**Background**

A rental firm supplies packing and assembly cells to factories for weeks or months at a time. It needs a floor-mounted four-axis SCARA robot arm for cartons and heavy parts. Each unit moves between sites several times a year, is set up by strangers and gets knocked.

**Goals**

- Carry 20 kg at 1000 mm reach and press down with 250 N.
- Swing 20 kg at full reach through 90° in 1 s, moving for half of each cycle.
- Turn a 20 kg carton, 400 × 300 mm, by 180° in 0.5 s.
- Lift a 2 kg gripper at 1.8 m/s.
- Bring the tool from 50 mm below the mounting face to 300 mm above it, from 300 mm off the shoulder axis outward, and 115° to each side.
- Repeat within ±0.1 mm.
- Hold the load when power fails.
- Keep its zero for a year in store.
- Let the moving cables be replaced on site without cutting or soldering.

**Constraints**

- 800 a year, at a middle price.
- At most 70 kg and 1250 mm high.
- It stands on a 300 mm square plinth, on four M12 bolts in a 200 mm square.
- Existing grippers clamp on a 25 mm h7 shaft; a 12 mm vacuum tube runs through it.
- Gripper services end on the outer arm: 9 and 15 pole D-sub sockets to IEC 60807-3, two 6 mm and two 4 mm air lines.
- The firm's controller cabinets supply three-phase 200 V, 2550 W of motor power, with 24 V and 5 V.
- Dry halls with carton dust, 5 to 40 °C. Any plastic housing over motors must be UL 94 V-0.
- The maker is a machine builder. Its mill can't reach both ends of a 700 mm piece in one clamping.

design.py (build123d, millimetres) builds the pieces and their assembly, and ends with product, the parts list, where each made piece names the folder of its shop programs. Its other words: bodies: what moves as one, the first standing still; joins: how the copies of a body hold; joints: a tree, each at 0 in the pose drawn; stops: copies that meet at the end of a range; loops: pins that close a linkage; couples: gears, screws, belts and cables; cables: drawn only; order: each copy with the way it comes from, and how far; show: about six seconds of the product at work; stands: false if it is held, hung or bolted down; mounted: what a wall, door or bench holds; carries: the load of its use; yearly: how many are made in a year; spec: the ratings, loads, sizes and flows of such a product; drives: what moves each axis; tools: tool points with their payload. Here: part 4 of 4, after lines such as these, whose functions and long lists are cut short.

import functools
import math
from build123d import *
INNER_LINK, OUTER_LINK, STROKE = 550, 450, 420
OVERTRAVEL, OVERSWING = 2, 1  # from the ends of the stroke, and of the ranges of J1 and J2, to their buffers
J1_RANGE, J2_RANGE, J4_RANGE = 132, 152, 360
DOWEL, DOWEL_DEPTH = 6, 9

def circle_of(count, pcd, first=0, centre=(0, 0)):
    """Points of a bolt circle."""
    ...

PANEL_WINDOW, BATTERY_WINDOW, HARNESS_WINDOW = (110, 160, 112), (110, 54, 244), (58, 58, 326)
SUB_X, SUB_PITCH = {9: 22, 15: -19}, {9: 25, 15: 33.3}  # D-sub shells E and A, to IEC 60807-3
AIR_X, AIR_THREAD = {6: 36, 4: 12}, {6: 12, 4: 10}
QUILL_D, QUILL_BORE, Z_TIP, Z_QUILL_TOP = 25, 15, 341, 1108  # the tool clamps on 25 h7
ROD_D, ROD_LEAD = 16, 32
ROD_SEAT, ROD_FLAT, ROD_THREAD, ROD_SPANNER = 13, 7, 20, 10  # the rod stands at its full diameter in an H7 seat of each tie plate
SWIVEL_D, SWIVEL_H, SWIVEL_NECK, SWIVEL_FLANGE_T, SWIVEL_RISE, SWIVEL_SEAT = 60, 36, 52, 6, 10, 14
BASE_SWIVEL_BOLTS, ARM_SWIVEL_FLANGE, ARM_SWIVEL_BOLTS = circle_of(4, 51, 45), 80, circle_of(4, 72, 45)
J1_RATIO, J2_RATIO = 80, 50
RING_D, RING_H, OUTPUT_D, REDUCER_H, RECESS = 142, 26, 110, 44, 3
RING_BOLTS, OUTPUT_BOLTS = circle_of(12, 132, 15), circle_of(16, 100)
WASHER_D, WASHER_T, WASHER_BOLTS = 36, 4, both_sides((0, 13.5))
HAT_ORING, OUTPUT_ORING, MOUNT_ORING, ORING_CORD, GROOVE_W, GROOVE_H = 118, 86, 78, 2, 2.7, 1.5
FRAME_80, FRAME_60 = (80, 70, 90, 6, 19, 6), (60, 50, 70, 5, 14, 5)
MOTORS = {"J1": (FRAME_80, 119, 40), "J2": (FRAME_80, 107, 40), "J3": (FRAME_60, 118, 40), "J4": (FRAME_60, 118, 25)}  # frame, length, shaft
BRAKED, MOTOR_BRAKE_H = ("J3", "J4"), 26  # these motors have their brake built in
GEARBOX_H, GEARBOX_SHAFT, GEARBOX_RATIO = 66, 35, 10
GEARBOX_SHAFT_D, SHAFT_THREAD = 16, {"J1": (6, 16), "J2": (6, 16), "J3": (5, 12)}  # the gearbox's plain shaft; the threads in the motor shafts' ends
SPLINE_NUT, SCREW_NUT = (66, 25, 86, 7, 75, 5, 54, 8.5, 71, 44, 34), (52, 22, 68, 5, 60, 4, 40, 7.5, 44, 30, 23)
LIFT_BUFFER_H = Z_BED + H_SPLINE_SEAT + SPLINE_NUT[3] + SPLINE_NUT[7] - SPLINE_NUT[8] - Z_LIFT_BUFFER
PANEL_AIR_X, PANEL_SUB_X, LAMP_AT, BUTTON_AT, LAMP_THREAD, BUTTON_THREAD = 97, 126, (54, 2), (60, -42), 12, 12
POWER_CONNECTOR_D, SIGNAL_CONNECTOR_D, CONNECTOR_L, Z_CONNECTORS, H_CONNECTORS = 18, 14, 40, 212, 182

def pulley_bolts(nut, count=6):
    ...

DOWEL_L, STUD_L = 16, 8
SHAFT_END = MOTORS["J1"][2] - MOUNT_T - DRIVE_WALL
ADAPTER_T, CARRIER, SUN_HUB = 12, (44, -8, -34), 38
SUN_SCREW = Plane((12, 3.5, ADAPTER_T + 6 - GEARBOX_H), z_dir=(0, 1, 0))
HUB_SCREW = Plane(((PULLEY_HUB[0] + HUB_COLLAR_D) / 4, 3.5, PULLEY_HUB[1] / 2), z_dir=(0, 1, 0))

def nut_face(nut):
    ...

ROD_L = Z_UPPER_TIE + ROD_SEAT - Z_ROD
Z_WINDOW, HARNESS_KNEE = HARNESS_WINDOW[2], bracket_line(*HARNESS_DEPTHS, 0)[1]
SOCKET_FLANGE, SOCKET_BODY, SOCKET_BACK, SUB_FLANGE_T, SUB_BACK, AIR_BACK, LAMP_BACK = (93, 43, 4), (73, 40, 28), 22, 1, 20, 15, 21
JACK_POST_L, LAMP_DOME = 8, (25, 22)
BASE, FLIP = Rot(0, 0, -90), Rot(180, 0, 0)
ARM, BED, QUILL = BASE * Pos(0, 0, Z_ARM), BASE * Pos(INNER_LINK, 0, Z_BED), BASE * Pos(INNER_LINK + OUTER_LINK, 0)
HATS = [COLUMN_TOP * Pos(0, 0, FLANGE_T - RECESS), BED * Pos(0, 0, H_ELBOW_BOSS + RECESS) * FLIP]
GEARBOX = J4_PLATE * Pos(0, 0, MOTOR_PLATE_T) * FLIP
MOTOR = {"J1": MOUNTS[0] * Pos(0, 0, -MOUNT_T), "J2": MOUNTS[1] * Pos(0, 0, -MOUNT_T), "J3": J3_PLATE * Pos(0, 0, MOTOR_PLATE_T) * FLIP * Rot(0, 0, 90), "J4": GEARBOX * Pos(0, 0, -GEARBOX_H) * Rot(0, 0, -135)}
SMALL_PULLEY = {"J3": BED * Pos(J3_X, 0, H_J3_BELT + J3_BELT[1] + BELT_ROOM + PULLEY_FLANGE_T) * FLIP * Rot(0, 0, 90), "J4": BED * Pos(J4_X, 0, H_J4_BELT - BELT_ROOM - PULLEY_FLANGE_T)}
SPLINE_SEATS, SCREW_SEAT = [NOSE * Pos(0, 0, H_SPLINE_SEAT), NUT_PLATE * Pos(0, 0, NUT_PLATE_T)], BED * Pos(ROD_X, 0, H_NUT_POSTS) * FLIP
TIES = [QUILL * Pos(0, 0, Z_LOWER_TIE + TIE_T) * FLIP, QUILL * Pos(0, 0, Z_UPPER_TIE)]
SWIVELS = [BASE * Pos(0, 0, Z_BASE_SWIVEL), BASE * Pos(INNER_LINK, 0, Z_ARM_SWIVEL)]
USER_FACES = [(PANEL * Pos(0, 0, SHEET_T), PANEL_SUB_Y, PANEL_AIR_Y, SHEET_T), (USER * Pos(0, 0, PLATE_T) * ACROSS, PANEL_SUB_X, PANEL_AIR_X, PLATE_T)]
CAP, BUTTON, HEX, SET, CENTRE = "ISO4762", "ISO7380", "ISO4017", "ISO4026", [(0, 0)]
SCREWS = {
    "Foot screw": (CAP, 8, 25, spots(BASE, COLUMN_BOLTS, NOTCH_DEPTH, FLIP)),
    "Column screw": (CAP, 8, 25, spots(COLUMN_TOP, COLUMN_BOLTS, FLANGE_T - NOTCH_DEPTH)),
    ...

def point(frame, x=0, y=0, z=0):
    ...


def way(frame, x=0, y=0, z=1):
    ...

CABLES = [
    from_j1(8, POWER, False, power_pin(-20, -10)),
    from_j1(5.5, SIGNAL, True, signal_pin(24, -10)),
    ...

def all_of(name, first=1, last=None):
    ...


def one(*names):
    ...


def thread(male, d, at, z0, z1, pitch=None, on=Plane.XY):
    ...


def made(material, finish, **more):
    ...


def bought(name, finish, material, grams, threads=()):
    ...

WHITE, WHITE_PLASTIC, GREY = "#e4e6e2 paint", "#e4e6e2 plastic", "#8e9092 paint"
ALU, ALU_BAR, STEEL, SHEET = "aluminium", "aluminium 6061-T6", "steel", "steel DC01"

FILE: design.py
MADE = {
    "Foot": made("mild steel S235", "zinc steel"), "Column": made("aluminium 6063-T6", WHITE), "Shoulder flange": made(ALU_BAR, ALU),
    "Connector panel": made(SHEET, "zinc steel"), "Battery lid": made(SHEET, "zinc steel"), "Battery board": made("FR4", "green plastic"), "Brake board": made("FR4", "green plastic"),
    "Conduit bracket": made("aluminium A356", WHITE), "Gland plate": made("aluminium 5052-H32", WHITE),
    "Inner arm": made("aluminium A356", WHITE), "Joint cap": made("ABS", WHITE_PLASTIC), "End cap": made("ABS", WHITE_PLASTIC), "Stop pillar": made("steel C45", "zinc steel"), "Wave generator washer": made("steel C45", "blackened steel"),
    "Bed": made("aluminium A356", GREY), "Cover": made("PC-ABS V0", WHITE_PLASTIC), "Shroud": made("ABS", WHITE_PLASTIC),
    "Motor plate": made("mild steel S235", "zinc steel"), "Tension post": made("free-cutting steel 11SMnPb30", "blackened steel"),
    "J3 motor pulley": made(ALU_BAR, ALU, set=True), "J4 gearbox pulley": made(ALU_BAR, ALU, set=True), "J3 pulley flange": made(ALU_BAR, ALU), "J4 pulley flange": made(ALU_BAR, ALU), "J3 nut pulley": made(ALU_BAR, ALU), "J4 nut pulley": made(ALU_BAR, ALU),
    "Nut plate": made(ALU_BAR, ALU), "Belt guard": made(SHEET, "zinc steel"), "Stop puck": made("rubber NBR", "black rubber"), "Tie plate": made(ALU_BAR, ALU), "Stop collar": made("steel C45", "zinc steel"),
    "Panel stay": made(SHEET, "zinc steel"), "Harness plate": made(SHEET, "zinc steel"), "User panel": made("aluminium 5052-H32", GREY),
    "J4 taper bush": made("steel C45", "blackened steel"), "Motor mount": made("mild steel S235", "blackened steel"),
}
# Rating of each servo, and the grams of its housing, stator, rotor and encoder
SERVOS = {"J1": ("80 mm 1000 W 3.18 N m", 620, 1150, 620, 160), "J2": ("80 mm 750 W 2.39 N m", 560, 950, 520, 160), "J3": ("60 mm 400 W 1.27 N m, long shaft, 24 V brake of 1.5 N m", 290, 500, 280, 100), "J4": ("60 mm 400 W 1.27 N m, 24 V brake of 1.5 N m", 290, 500, 260, 100)}
SERVO = {axis: f"AC servo motor 200 V {rating[0]}, 23 bit absolute encoder" for axis, rating in SERVOS.items()}
GEARBOX_UNIT = f"precision planetary gearbox, 60 mm frame, {GEARBOX_RATIO}:1, plain 16 mm shaft for 1500 N radial load"
QUILL_UNIT = "matched set of rotary ball spline 25 and rotary-nut ball screw 16 x 32"
BEARING_UNIT = "two-row angular contact ball bearing 3905-2RS 25 x 42 x 13"
STAINLESS = ("Panel screw", "Socket screw", "Holder screw", "Gland plate screw", "Cap screw", "End cap screw", "Shroud screw", "User panel screw", "Cover screw")
BOUGHT = {
    **{name: {"bought": f"{standard} M{m}x{length}", "finish": "stainless steel" if name in STAINLESS else "blackened steel" if standard == SET else "zinc steel"} for name, (standard, m, length, _) in SCREWS.items()},
    **{f"{axis} brake": bought(SERVO[axis], "dark grey paint", STEEL, 380) for axis in BRAKED},
    "Gearbox housing": bought(GEARBOX_UNIT, ALU, STEEL, 740, thread(False, 5, circle_of(4, FRAME_60[2]), -GEARBOX_H, ADAPTER_T - GEARBOX_H)),
    "Gearbox carrier": bought(GEARBOX_UNIT, STEEL, STEEL, 380), "Gearbox sun": bought(GEARBOX_UNIT, STEEL, STEEL, 130, thread(False, 5, CENTRE, -4.3, -17, on=SUN_SCREW)),
    "J3 belt": bought("timing belt HTD 440-5M-15", "black rubber", "rubber", 26), "J4 belt": bought("high-torque timing belt 890-5M-25 for HTD pulleys, carbon cord, 1500 N working pull", "black rubber", "rubber", 88),
    "Quill": bought(QUILL_UNIT, STEEL, STEEL, 1790), "Spline nut ring": bought(QUILL_UNIT, STEEL, STEEL, 350),
    "Spline nut": bought(QUILL_UNIT, STEEL, STEEL, 400, thread(False, 5, pulley_bolts(SPLINE_NUT), nut_face(SPLINE_NUT), nut_face(SPLINE_NUT) - 11)),
    "Ball screw": bought(QUILL_UNIT, STEEL, STEEL, 1100, thread(False, 8, CENTRE, 0, ROD_THREAD) + thread(False, 8, CENTRE, ROD_L, ROD_L - ROD_THREAD)),
    "Screw nut ring": bought(QUILL_UNIT, STEEL, STEEL, 180),
    "Screw nut": bought(QUILL_UNIT, STEEL, STEEL, 220, thread(False, 4, pulley_bolts(SCREW_NUT), nut_face(SCREW_NUT), nut_face(SCREW_NUT) - 11)),
    "Tie bearing inner ring": bought(BEARING_UNIT, STEEL, STEEL, 24), "Tie bearing outer ring": bought(BEARING_UNIT, STEEL, STEEL, 38),
    **{f"{name} O-ring": {"bought": f"ORING {bore}x{ORING_CORD}"} for name, bore in (("Hat", HAT_ORING), ("Output", OUTPUT_ORING), ("Mount", MOUNT_ORING))},
    "Lip seal": bought("radial shaft seal 19 x 35 x 7 FKM", "brown rubber", "rubber FKM", 7),
    "Wave generator key": bought("parallel key DIN 6885 A 6 x 6 x 20", STEEL, STEEL, 5), "Pulley key": bought("parallel key DIN 6885 A 5 x 5 x 20", STEEL, STEEL, 4),
    "J3 hub collar": bought("one-piece clamp collar 18 x 36 x 13, M5", ALU, ALU, 25, thread(False, 5, CENTRE, -4.3, -15, on=HUB_SCREW)), "J3 end washer": bought("washer ISO 7094, 5.5 x 18 x 2", "zinc steel", STEEL, 4),
    "Stop buffer": bought("urethane buffer ring 40 x 60 x 18, 95 Shore A", "black rubber", "TPU", 34), "Lift buffer": bought(f"urethane buffer tube 27 x 42 x {LIFT_BUFFER_H}, 95 Shore A", "black rubber", "TPU", 54),
    "Retaining ring": bought("heavy spiral retaining ring for a 25 mm shaft", STEEL, "spring steel", 2),
    "Base swivel": bought("swivel conduit fitting 47, small flange", "black paint", ALU, 55, thread(False, 3, BASE_SWIVEL_BOLTS, 0, SWIVEL_FLANGE_T)),
    "Base swivel collar": bought("swivel conduit fitting 47, small flange", "black plastic", "PA6", 35),
    "Arm swivel": bought("swivel conduit fitting 47, large flange", "black paint", ALU, 90, thread(False, 4, ARM_SWIVEL_BOLTS, SWIVEL_FLANGE_T, 0)),
    "Arm swivel collar": bought("swivel conduit fitting 47, large flange", "black plastic", "PA6", 35),
    "Conduit": bought("polyamide cable conduit 47 x 41", "#202020 plastic", "PA6", 330),
    "Column grommet": bought("slit sleeve grommet 27 for a 48 hole in a 7 wall", "black rubber", "rubber", 22), "Arm grommet": bought("slit sleeve grommet 25 for a 48 hole in 2 sheet", "black rubber", "rubber", 14),
    "Shoulder grommet": bought("slit sleeve grommet 27 for a 34 hole in 3 sheet", "black rubber", "rubber", 7),
    "Harness sleeve": {**bought("braided polyester cable sleeve 25", "black plastic", "PET", 14), "flexible": True},
    "Power connector": bought("keyed in-line connector, plug and socket, 3 poles and earth, 400 V 20 A", "black plastic", "PA6", 16),
    "Signal connector": bought("keyed in-line connector M12, plug and socket, 17 poles, 30 V 1.5 A", "black plastic", "PA6", 10),
    "Cable tie": bought("cable tie 200 x 4.8", "black plastic", "PA6", 1),
    "Power socket": bought("heavy-duty connector, size 10B bulkhead housing, modular insert 400 V: 8 pins of 40 A, 8 pins of 16 A and earth", "grey paint", ALU, 190),
    "Signal socket": bought("heavy-duty connector, size 10B bulkhead housing, 42 pins and earth, 250 V 10 A", "grey paint", ALU, 190),
    "User socket 9": bought("D-sub socket, 9 poles, with hood", STEEL, STEEL, 10), "User socket 15": bought("D-sub socket, 15 poles, with hood", STEEL, STEEL, 14),
    "Jack post": bought("D-sub jack post M3", "nickel", "brass", 1, thread(True, 3, CENTRE, 0, -JACK_POST_L)),
    **{f"Air fitting {tube}": bought(f"push-in bulkhead union for {tube} mm tube, M{m} x 1", "nickel", "brass", 3 * tube, thread(True, m, CENTRE, 0, -AIR_BACK, 1)) for tube, m in AIR_THREAD.items()},
    **{f"Air nut {tube}": {"bought": f"ISO4035 M{m}x1"} for tube, m in AIR_THREAD.items()},
    "Status lamp": bought("LED signal lamp 24 V 20 mA, M12 x 1", "#c8601a plastic", "PC", 12, thread(True, LAMP_THREAD, CENTRE, 0, -LAMP_BACK, 1)), "Lamp nut": {"bought": "ISO4035 M12x1"},
    "Brake release button": bought("momentary push button 24 V 2 A, M12 x 1", "stainless steel", STEEL, 10, thread(True, BUTTON_THREAD, CENTRE, 0, -LAMP_BACK, 1)), "Button nut": {"bought": "ISO4035 M12x1"},
    "Cell holder": bought("clip holder for two AA cells, with a pair of leads for each", "black plastic", "PP", 9), "Encoder cell": bought("primary cell ER14505 3.6 V, AA size", "purple plastic", STEEL, 18),
    **{name: {"bought": f"ISO4032 M{m}"} for name, m in (("Holder nut", 3), ("Jack post nut", 3), ("Earth nut", 4), ("Tension lock nut", 4))},
    "Clinch nut": {"bought": "CLINCH M4"}, "Earth stud": {"bought": f"STUD M4x{STUD_L}"}, "Earth lug": bought("crimp ring terminal M4", "tin", "copper", 1), "Standoff": {"bought": "STANDOFF M3x8"}, "Dowel": {"bought": f"ISO2338 {DOWEL}x{DOWEL_L}"},
}
for axis, (_, housing, stator, rotor, encoder) in SERVOS.items():
    shaft_end, (m, deep) = MOTORS[axis][2], SHAFT_THREAD.get(axis, (0, 0))
    BOUGHT[f"{axis} motor housing"] = bought(SERVO[axis], "black paint", ALU, housing)
    BOUGHT[f"{axis} stator"] = bought(SERVO[axis], "copper", STEEL, stator)
    BOUGHT[f"{axis} rotor"] = bought(SERVO[axis], STEEL, STEEL, rotor, thread(False, m, CENTRE, shaft_end, shaft_end - deep) if m else ())
    BOUGHT[f"{axis} encoder"] = bought(SERVO[axis], "dark grey plastic", "PA6-GF30", encoder)
for axis, ratio in (("J1", J1_RATIO), ("J2", J2_RATIO)):
    unit = f"strain wave reducer size 32, {ratio}:1, hat type with crossed roller bearing, Oldham coupling and lip seal"
    BOUGHT[f"{axis} flexspline"] = bought(unit, STEEL, STEEL, 1050)
    BOUGHT[f"{axis} circular spline"] = bought(unit, STEEL, STEEL, 1050, thread(False, 5, OUTPUT_BOLTS, REDUCER_H, REDUCER_H - 13))
    BOUGHT[f"{axis} wave generator"] = bought(unit, "blackened steel", STEEL, 450, thread(False, 4, WASHER_BOLTS, SHAFT_END, SHAFT_END - 11))


def servo(axis, rotor=True):
    return one(*[f"{axis} {part}" for part in ("motor housing", "stator", "encoder", *["rotor"] * rotor, *["brake"] * (axis in BRAKED))])


def pair(name):
    return all_of(name, 1, 2)


ABOVE, BELOW, BEHIND, AHEAD, LEFT, RIGHT = [0, 0, 1], [0, 0, -1], way(BASE, -1, 0, 0), way(BASE, 1, 0, 0), way(BASE, 0, 1, 0), way(BASE, 0, -1, 0)


def put(names, side=ABOVE, travel=60):
    return {"put": [names] if isinstance(names, str) else names, "from": side, "travel": travel}


def drive_in(name, first=1, last=None):
    """The step in which these screws, which all point one way, are driven."""
    _, _, length, places = SCREWS[name]
    return put(all_of(name, first, last), way(places[first - 1]), length + 10)


def each_in(name, first=1, last=None):
    return [drive_in(name, k, k) for k in range(first, (last or len(SCREWS[name][3])) + 1)]


def built(name, steps, side=ABOVE, travel=150):
    return [{"group": name, "steps": steps}, put("@" + name, side, travel)]


def key_in(name, frame):
    return {"put": [name], "path": [way(frame, 5, 0, 0), way(frame, 0, 0, 50)]}


def joint_drive(k, axis, wall):
    """The motor on its mount, and the reducer, on their wall."""
    out, back = way(HATS[k - 1]), way(HATS[k - 1], z=-1)
    motor = [put(f"Motor mount-{k}"), put(f"Lip seal-{k}", back), put(f"Mount O-ring-{k}", out), put(servo(axis), back), drive_in("Motor screw", 4 * k - 3, 4 * k), key_in(f"Wave generator key-{k}", MOTOR[axis])]
    return [put(wall), *built(f"{axis} motor", motor, back, 160), drive_in("Mount screw", 4 * k - 3, 4 * k), put(f"Hat O-ring-{k}", out),
            put(one(f"{axis} flexspline", f"{axis} circular spline", f"{axis} wave generator"), out), drive_in("Ring screw", 12 * k - 11, 12 * k),
            put(f"Wave generator washer-{k}", out), drive_in("Washer screw", 2 * k - 1, 2 * k), drive_in("Shaft screw", k, k), put(f"Output O-ring-{k}", out)]


def user_fittings(k):
    """Sockets and air fittings of the connector panel (1) or the user panel (2)."""
    out, back = way(USER_FACES[k - 1][0]), way(USER_FACES[k - 1][0], z=-1)
    both = [[f"{kind} {tube}-{n}" for tube in AIR_X for n in (2 * k - 1, 2 * k)] for kind in ("Air fitting", "Air nut")]
    return [put(both[0], out), put(both[1], back), put([f"User socket {pins}-{k}" for pins in SUB_X], out), put(all_of("Jack post", 4 * k - 3, 4 * k), out), put(all_of("Jack post nut", 4 * k - 3, 4 * k), back)]


def flanged_pulley(axis, pulley):
    flanges = [put(f"{axis} pulley flange-{k}", way(SMALL_PULLEY[axis], z=side)) for k, side in ((1, -1), (2, 1))]
    return built(f"{axis} small pulley", [put(pulley), *flanges], BELOW, 80)


def belt_on(axis, back):
    """The belt goes over the pulley's flange where its loop is wide, and is then drawn forward."""
    return {"put": [f"{axis} belt-1"], "path": [way(BASE, -back, 0, 0), [0, 0, -60]]}


def tensioner(k):
    return built(f"tensioner {k}", [put(f"Tension screw-{k}"), put(f"Tension lock nut-{k}", BEHIND, 30)], AHEAD, 20)


def tie(k, side):
    return built(f"tie {k}", [put(f"Tie plate-{k}"), put([f"Tie bearing inner ring-{k}", f"Tie bearing outer ring-{k}"], way(TIES[k - 1], z=-1))], side, 80) + [drive_in("Rod screw", k, k), drive_in("Rod set screw", k, k)]


def wind_in(k):
    return {"put": [f"Retaining ring-{k}"], "in_place": "wound"}


# The harness is plugged in the outer arm first. Its free end, with its small plugs, goes up through the swivel, the cover, the conduit and the gland plate, where it is tied,
# and in its sleeve down the bracket into the column, which is closed last.
# Quill and ball screw push the transport sleeves out of their nuts. The upper collar is clamped last, against its bearing, which takes up the end float.
ORDER = [
    *built("column", [put("Column-1"), put(pair("Dowel"), BELOW), *built("foot", [put("Foot-1"), put("Earth lug-2"), drive_in("Earth screw", 1, 1)], BELOW, 60), drive_in("Foot screw"), put(all_of("Dowel", 3, 4))]),
    *built("shoulder drive", joint_drive(1, "J1", "Shoulder flange-1")), drive_in("Column screw"),
    *built("inner arm", [put("Inner arm-1"), put("Stop buffer-1", BELOW), put(pair("Stop pillar"), ABOVE, 80), drive_in("Pillar screw"),
                         put("End cap-1", BEHIND), drive_in("End cap screw", 1, 4), put("End cap-2", AHEAD), drive_in("End cap screw", 5, 8)]),
    drive_in("Output screw", 1, 16), put("Joint cap-1"), drive_in("Cap screw", 1, 4),
    put("Conduit bracket-1", BEHIND, 250), drive_in("Bracket screw"),
    *built("elbow drive", [*joint_drive(2, "J2", "Bed-1"), put("Stop buffer-2", BELOW),
                           put(pair("Tension post"), ABOVE, 120), *tensioner(1), *tensioner(2), put(all_of("Dowel", 5, 6)), put("Earth lug-3"), drive_in("Earth screw", 2, 2)]),
    drive_in("Output screw", 17, 32), put("Joint cap-2", BELOW), drive_in("Cap screw", 5, 8),
    put(one("Spline nut ring", "Spline nut"), ABOVE, 170), drive_in("Spline nut screw", 1, 6), put("Lift buffer-1", BELOW), put("J4 nut pulley-1", ABOVE, 100), drive_in("J4 pulley screw"),
    *built("roll drive", [put(one("Gearbox housing", "Gearbox carrier", "Gearbox sun")), put("J4 taper bush-1", BELOW), *flanged_pulley("J4", "J4 gearbox pulley-1"), drive_in("J4 bush screw"),
                          put("Motor plate-2", BELOW), put(all_of("Flange screw", 5), ABOVE, 80), put(servo("J4")), drive_in("J4 motor screw"), drive_in("Sun screw"), belt_on("J4", 110)]),
    drive_in("Motor plate screw", 5, 8),
    *built("lift drive", [put("Motor plate-1"), put(servo("J3"), ABOVE, 80), drive_in("Flange screw", 1, 4), key_in("Pulley key-1", MOTOR["J3"]), *flanged_pulley("J3", "J3 motor pulley-1"),
                          put("J3 hub collar-1", BELOW), put("J3 end washer-1", BELOW), drive_in("J3 end screw"), drive_in("J3 hub screw"), belt_on("J3", 70)]),
    *built("nut plate", [put("Nut plate-1"), put(one("Screw nut ring", "Screw nut"), BELOW), drive_in("Screw nut screw"), put("J3 nut pulley-1", BELOW), drive_in("J3 pulley screw"),
                         put(["Spline nut ring-2", "Spline nut-2"], ABOVE, 80), drive_in("Spline nut screw", 7, 12), put("Stop puck-1"), put("Belt guard-1", BEHIND), drive_in("Guard screw")]),
    drive_in("Nut plate screw"), drive_in("Motor plate screw", 1, 4),
    put("Quill-1", BELOW, 800), put("Ball screw-1", ABOVE, 400), put("Shroud-1", BELOW, 160), drive_in("Shroud screw"),
    wind_in(1), put("Stop collar-1", BELOW, 80), drive_in("Collar screw", 1, 1), *tie(1, BELOW), wind_in(2),
    *built("panel frame", [put("Panel stay-1"), put(all_of("Clinch nut", 9, 10), BELOW), put(all_of("Standoff", 5, 8), RIGHT), put("Brake board-1", LEFT), drive_in("Board screw", 5, 8),
                           *built("harness plate", [put("Harness plate-1"), put(all_of("Clinch nut", 13, 14), RIGHT, 20), put(all_of("Clinch nut", 15, 16), LEFT, 20)], RIGHT, 60), drive_in("Harness screw", 1, 2),
                           *built("second stay", [put("Panel stay-2"), put(all_of("Clinch nut", 11, 12), BELOW)], RIGHT, 60), drive_in("Harness screw", 3, 4)], ABOVE, 220), drive_in("Stay screw"),
    put("Arm grommet-1"), {"put": ["Cable tie-2"], "in_place": "tied"}, put(all_of("Signal connector", 7, 8), ABOVE, 120),
    *built("user panel", [put("User panel-1"), put(one("Arm swivel", "Arm swivel collar"), BELOW), drive_in("User panel screw", 1, 4), *user_fittings(2),
                          put(one("Status lamp", "Brake release button")), put(one("Lamp nut", "Button nut"), BELOW)]),
    drive_in("User panel screw", 5, 8), put("Cover-1", ABOVE, 600), *each_in("Cover screw"),
    put("Stop collar-2"), *tie(2, ABOVE), wind_in(3), drive_in("Collar screw", 2, 2),
    {"put": ["Harness sleeve-1"], "in_place": "threaded"},
    *built("base gland", [put("Gland plate-1"), put("Shoulder grommet-1", BELOW), {"put": ["Cable tie-3"], "in_place": "tied"}, put(one("Base swivel", "Base swivel collar")), drive_in("Base swivel screw")]),
    drive_in("Gland plate screw"), put("Conduit-1", ABOVE, 150),
    {"put": ["Column grommet-1"], "path": [way(BASE, 30, 0, 0), [0, 0, PANEL_WINDOW[2] - Z_WINDOW], way(BASE, -120, 0, 0)]}, {"put": ["Cable tie-1"], "in_place": "tied"},
    {"put": all_of("Power connector", 1, 3) + all_of("Signal connector", 1, 6), "path": [[0, 0, PANEL_WINDOW[2] - Z_CONNECTORS], way(BASE, -120, 0, 0)]},
    *built("connector panel", [put("Connector panel-1"), put(all_of("Clinch nut", 1, 8), AHEAD), put("Earth stud-1", BEHIND), put(one("Power socket", "Signal socket"), BEHIND), drive_in("Socket screw"), *user_fittings(1), put("Earth lug-1", AHEAD), put("Earth nut-1", AHEAD)], BEHIND, 80),
    *built("battery lid", [put("Battery lid-1"), put(all_of("Standoff", 1, 4), BEHIND), put("Battery board-1", AHEAD), drive_in("Board screw", 1, 4), put("Cell holder-1", AHEAD), drive_in("Holder screw"), put(pair("Holder nut"), AHEAD), put(pair("Encoder cell"), AHEAD)], BEHIND),
    drive_in("Panel screw"),
]


def wave_parts(k, axis):
    return one(f"{axis} rotor", f"{axis} wave generator") + [f"{name}-{k}" for name in ("Wave generator key", "Wave generator washer", "Shaft screw")] + all_of("Washer screw", 2 * k - 1, 2 * k)


BODIES = {
    "base": one("Foot"),
    "inner arm": one("Inner arm", "J1 circular spline", "J2 circular spline", "Stop buffer") + pair("Output O-ring") + pair("Joint cap") + pair("End cap") + pair("Stop pillar") + [c for name in ("Output screw", "Pillar screw", "Cap screw", "End cap screw") for c in all_of(name)],
    "outer arm": one("Bed", "Cover", "Shroud", "Nut plate", "Belt guard", "Harness plate", "User panel", "Brake board", "J2 flexspline", "Gearbox housing", "J3 belt", "J4 belt", "Screw nut ring", "Arm swivel", "Arm grommet", "Status lamp", "Lamp nut", "Brake release button", "Button nut")
    + [c for axis in ("J2", "J3", "J4") for c in servo(axis, False)] + [c for name in ("Motor plate", "Tension post", "Tension lock nut", "Panel stay", "Spline nut ring") for c in pair(name)]
    + ["Motor mount-2", "Mount O-ring-2", "Hat O-ring-2", "Lip seal-2", "User socket 9-2", "User socket 15-2", "Stop buffer-2", "Cable tie-2", "Earth lug-3", "Earth screw-2"] + all_of("Clinch nut", 9, 16) + all_of("Signal connector", 7, 8) + all_of("Dowel", 5, 6) + all_of("Ring screw", 13)
    + [c for name in ("Motor screw", "Mount screw", "Board screw", "Standoff", "Jack post", "Jack post nut") for c in all_of(name, 5, 8)] + [c for kind in ("Air fitting", "Air nut") for tube in AIR_X for c in all_of(f"{kind} {tube}", 3, 4)]
    + [c for name in ("Spline nut screw", "Screw nut screw", "Nut plate screw", "Flange screw", "J4 motor screw", "Motor plate screw", "Tension screw", "Guard screw", "Shroud screw", "Stay screw", "Harness screw", "User panel screw", "Cover screw") for c in all_of(name)],
    "carriage": one("Ball screw") + [c for name in ("Tie plate", "Tie bearing outer ring", "Rod screw", "Rod set screw") for c in pair(name)],
    "quill": one("Quill") + [c for name in ("Stop collar", "Collar screw", "Tie bearing inner ring") for c in pair(name)] + all_of("Retaining ring", 1, 3),
    "conduit": one("Conduit", "Base swivel collar", "Arm swivel collar"),
    "J1 rotor": wave_parts(1, "J1"), "J2 rotor": wave_parts(2, "J2"),
    "screw nut": one("Screw nut", "J3 nut pulley") + all_of("J3 pulley screw"),
    "J3 rotor": one("J3 rotor", "J3 motor pulley", "Pulley key", "J3 hub collar", "J3 hub screw", "J3 end washer", "J3 end screw") + pair("J3 pulley flange"),
    "spline nut": one("Spline nut", "J4 nut pulley", "Lift buffer") + all_of("J4 pulley screw"),
    "upper spline nut": ["Spline nut-2", "Stop puck-1"],
    "gearbox output": one("Gearbox carrier", "J4 gearbox pulley", "J4 taper bush") + pair("J4 pulley flange") + all_of("J4 bush screw"),
    "J4 rotor": one("J4 rotor", "Gearbox sun", "Sun screw"),
}


def hinge(name, on, moves, frame, limit=None):
    return {"name": name, "type": "hinge", "on": on, "moves": moves, "at": list(frame.position), "axis": ABOVE, **({"range": [-limit, limit]} if limit else {})}


def unit(follows, drive, ratio, *between):
    return {"follows": follows, "drive": drive, "ratio": ratio, "between": list(between), "unit": True}


product = {
    "name": "Four-axis SCARA robot, 20 kg, 1000 mm",
    "yearly": 800,
    "pieces": {**{name: {"folder": name.lower().replace(" ", "_"), **piece} for name, piece in MADE.items()}, **BOUGHT},
    "bodies": BODIES,

    "joins": [
        *[[f"Dowel-{k}", name, "press"] for k, name in enumerate(["Column-1"] * 4 + ["Bed-1"] * 2, 1)],
        *[[f"Standoff-{k}", "Battery lid-1" if k <= 4 else "Panel stay-1", "press"] for k in range(1, 9)],
        *[[f"Lip seal-{k}", f"Motor mount-{k}", "press"] for k in (1, 2)],
        ["Stop buffer-1", "Inner arm-1", "glue"], ["Stop buffer-2", "Bed-1", "glue"], ["Stop puck-1", "Spline nut-2", "glue"], ["Lift buffer-1", "Spline nut-1", "glue"],
        *[[f"Clinch nut-{k}", sheet, "press"] for k, sheet in enumerate(["Connector panel-1"] * 8 + ["Panel stay-1"] * 2 + ["Panel stay-2"] * 2 + ["Harness plate-1"] * 4, 1)],
        ["Earth stud-1", "Connector panel-1", "press"], ["Column grommet-1", "Column-1", "snap"], ["Arm grommet-1", "Harness plate-1", "snap"], ["Cable tie-1", "Column grommet-1", "tie"], ["Cable tie-2", "Arm grommet-1", "tie"],
        ["Shoulder grommet-1", "Gland plate-1", "snap"], ["Cable tie-3", "Shoulder grommet-1", "tie"],
        *[[post, "Bed-1", "press"] for post in pair("Tension post")],
        *[[flange, "J3 motor pulley-1", "stake"] for flange in pair("J3 pulley flange")], *[[flange, "J4 gearbox pulley-1", "stake"] for flange in pair("J4 pulley flange")],
        ["J3 hub collar-1", "J3 motor pulley-1", "clamp"], ["J3 motor pulley-1", "J3 rotor-1", "clamp"], ["J4 taper bush-1", "Gearbox carrier-1", "clamp"],
        ["Gearbox sun-1", "J4 rotor-1", "clamp"], *[[collar, "Quill-1", "clamp"] for collar in pair("Stop collar")],
        *[[f"Tie bearing outer ring-{k}", f"Tie plate-{k}", "press"] for k in (1, 2)],
        ["Conduit-1", "Base swivel collar-1", "snap"], ["Conduit-1", "Arm swivel collar-1", "snap"], *[[cell, "Cell holder-1", "clamp"] for cell in pair("Encoder cell")],
    ],
    # The controller ends each move before its stop: a degree further on the rings meet the shoulder flange (J1) and the pillars (J2); the collars meet the puck and the lift buffer (J3).
    "joints": [
        hinge("J1", "base", "inner arm", HATS[0], J1_RANGE), hinge("J2", "inner arm", "outer arm", HATS[1], J2_RANGE),
        {"name": "J3", "type": "slide", "on": "outer arm", "moves": "carriage", "at": list(SCREW_SEAT.position), "axis": ABOVE, "range": [-STROKE - OVERTRAVEL, OVERTRAVEL]},
        hinge("J4", "carriage", "quill", TIES[0], J4_RANGE),
        hinge("J1 rotor", "base", "J1 rotor", MOTOR["J1"]), hinge("J2 rotor", "outer arm", "J2 rotor", MOTOR["J2"]),
        hinge("screw nut", "outer arm", "screw nut", SCREW_SEAT), hinge("J3 rotor", "outer arm", "J3 rotor", MOTOR["J3"]),
        hinge("spline nut", "outer arm", "spline nut", SPLINE_SEATS[0]), hinge("upper spline nut", "outer arm", "upper spline nut", SPLINE_SEATS[1]),
        hinge("gearbox output", "outer arm", "gearbox output", GEARBOX), hinge("J4 rotor", "outer arm", "J4 rotor", MOTOR["J4"]),
        hinge("conduit swivel", "base", "conduit", SWIVELS[0]),
    ],
    "stops": [
        *[{"joint": "J1", "at": side * (J1_RANGE + OVERSWING), "between": ["Stop buffer-1", "Shoulder flange-1"]} for side in (1, -1)],
        *[{"joint": "J2", "at": side * (J2_RANGE + OVERSWING), "between": ["Stop buffer-2", pillar]} for side, pillar in zip((1, -1), pair("Stop pillar"))],
        {"joint": "J3", "at": -STROKE - OVERTRAVEL, "between": ["Stop collar-2", "Stop puck-1"]}, {"joint": "J3", "at": OVERTRAVEL, "between": ["Stop collar-1", "Lift buffer-1"]},
    ],
    "loops": [{"between": ["conduit", "outer arm"], "at": list(SWIVELS[1].position), "axis": ABOVE}],
    # With the hat held, the circular spline turns once for ratio + 1 turns of the wave generator.
    "couples": [
        unit("J1 rotor", "J1", J1_RATIO + 1, "J1 wave generator-1", "J1 circular spline-1"), unit("J2 rotor", "J2", -J2_RATIO - 1, "J2 wave generator-1", "J2 flexspline-1"),
        unit("screw nut", "J3", -360 / ROD_LEAD, "Screw nut-1", "Ball screw-1"),
        {"follows": "J3 rotor", "drive": "screw nut", "between": ["J3 motor pulley-1", "J3 nut pulley-1"], "belt": "J3 belt-1"},
        unit("spline nut", "J4", 1, "Spline nut-1", "Quill-1"), unit("upper spline nut", "J4", 1, "Spline nut-2", "Quill-1"),
        {"follows": "gearbox output", "drive": "spline nut", "between": ["J4 gearbox pulley-1", "J4 nut pulley-1"], "belt": "J4 belt-1"},
        unit("J4 rotor", "gearbox output", GEARBOX_RATIO, "Gearbox sun-1", "Gearbox carrier-1"),
    ],
    # Motor torque x ratio x efficiency (strain wave 0.75, belt and screw or planetary 0.9); the peaks of J1, J2 and J4 are the limits of their gearing.
    # At top speed the motors turn 5060, 4850, 5680 and 4670 rpm of their 6000; the strain wave units are ordered for that speed, which is a little over the usual 4800.
    # J1's crossed roller bearing allows 580 N m in running and some 2200 at rest. With 20 kg at full reach it carries about 410, and 515 at J3's rated force;
    # J3's peak and top speed are for light loads, and the controller lowers the lift's acceleration with load and reach.
    "drives": [
        {"joint": "J1", "by": ["J1 stator-1", "J1 rotor-1"], "rated": 190, "peak": 395, "speed": 375, "brake": False},
        {"joint": "J2", "by": ["J2 stator-1", "J2 rotor-1"], "rated": 90, "peak": 270, "speed": 570, "brake": False},
        {"joint": "J3", "by": ["J3 stator-1", "J3 rotor-1"], "rated": 335, "peak": 1000, "speed": 2020, "brake": True},
        {"joint": "J4", "by": ["J4 stator-1", "J4 rotor-1"], "rated": 22.8, "peak": 48, "speed": 1400, "brake": True},
    ],
    "tools": [{"on": "Quill-1", "at": list(point(QUILL, z=Z_TIP)), "payload_kg": 20}],
    "carries": [{"on": ["Quill-1"], "newtons": 200}],
    "cables": CABLES,
    "order": ORDER,
    "show": [
        {"move": {"J1": -45, "J2": 85, "J4": -40}, "seconds": 1}, {"move": {"J3": -300}, "seconds": 0.6}, {"move": {"J3": -20}, "seconds": 0.6},
        {"move": {"J1": 95, "J2": -75, "J4": 250}, "seconds": 1.5}, {"move": {"J3": -300}, "seconds": 0.6}, {"move": {"J3": 0}, "seconds": 0.6}, {"move": {"J1": 0, "J2": 0, "J4": 0}, "seconds": 1.1},
    ],
    "stands": False,
    "mounted": ["Foot-1"],
    "spec": {"grams": 62000, "volts": 200, "watts": 2550, "mates": [["Foot-1", "holes 200"]], "loads": [{"on": "Quill-1", "newtons": 250, "way": ABOVE, "at": list(point(QUILL, z=Z_TIP))}]},
}
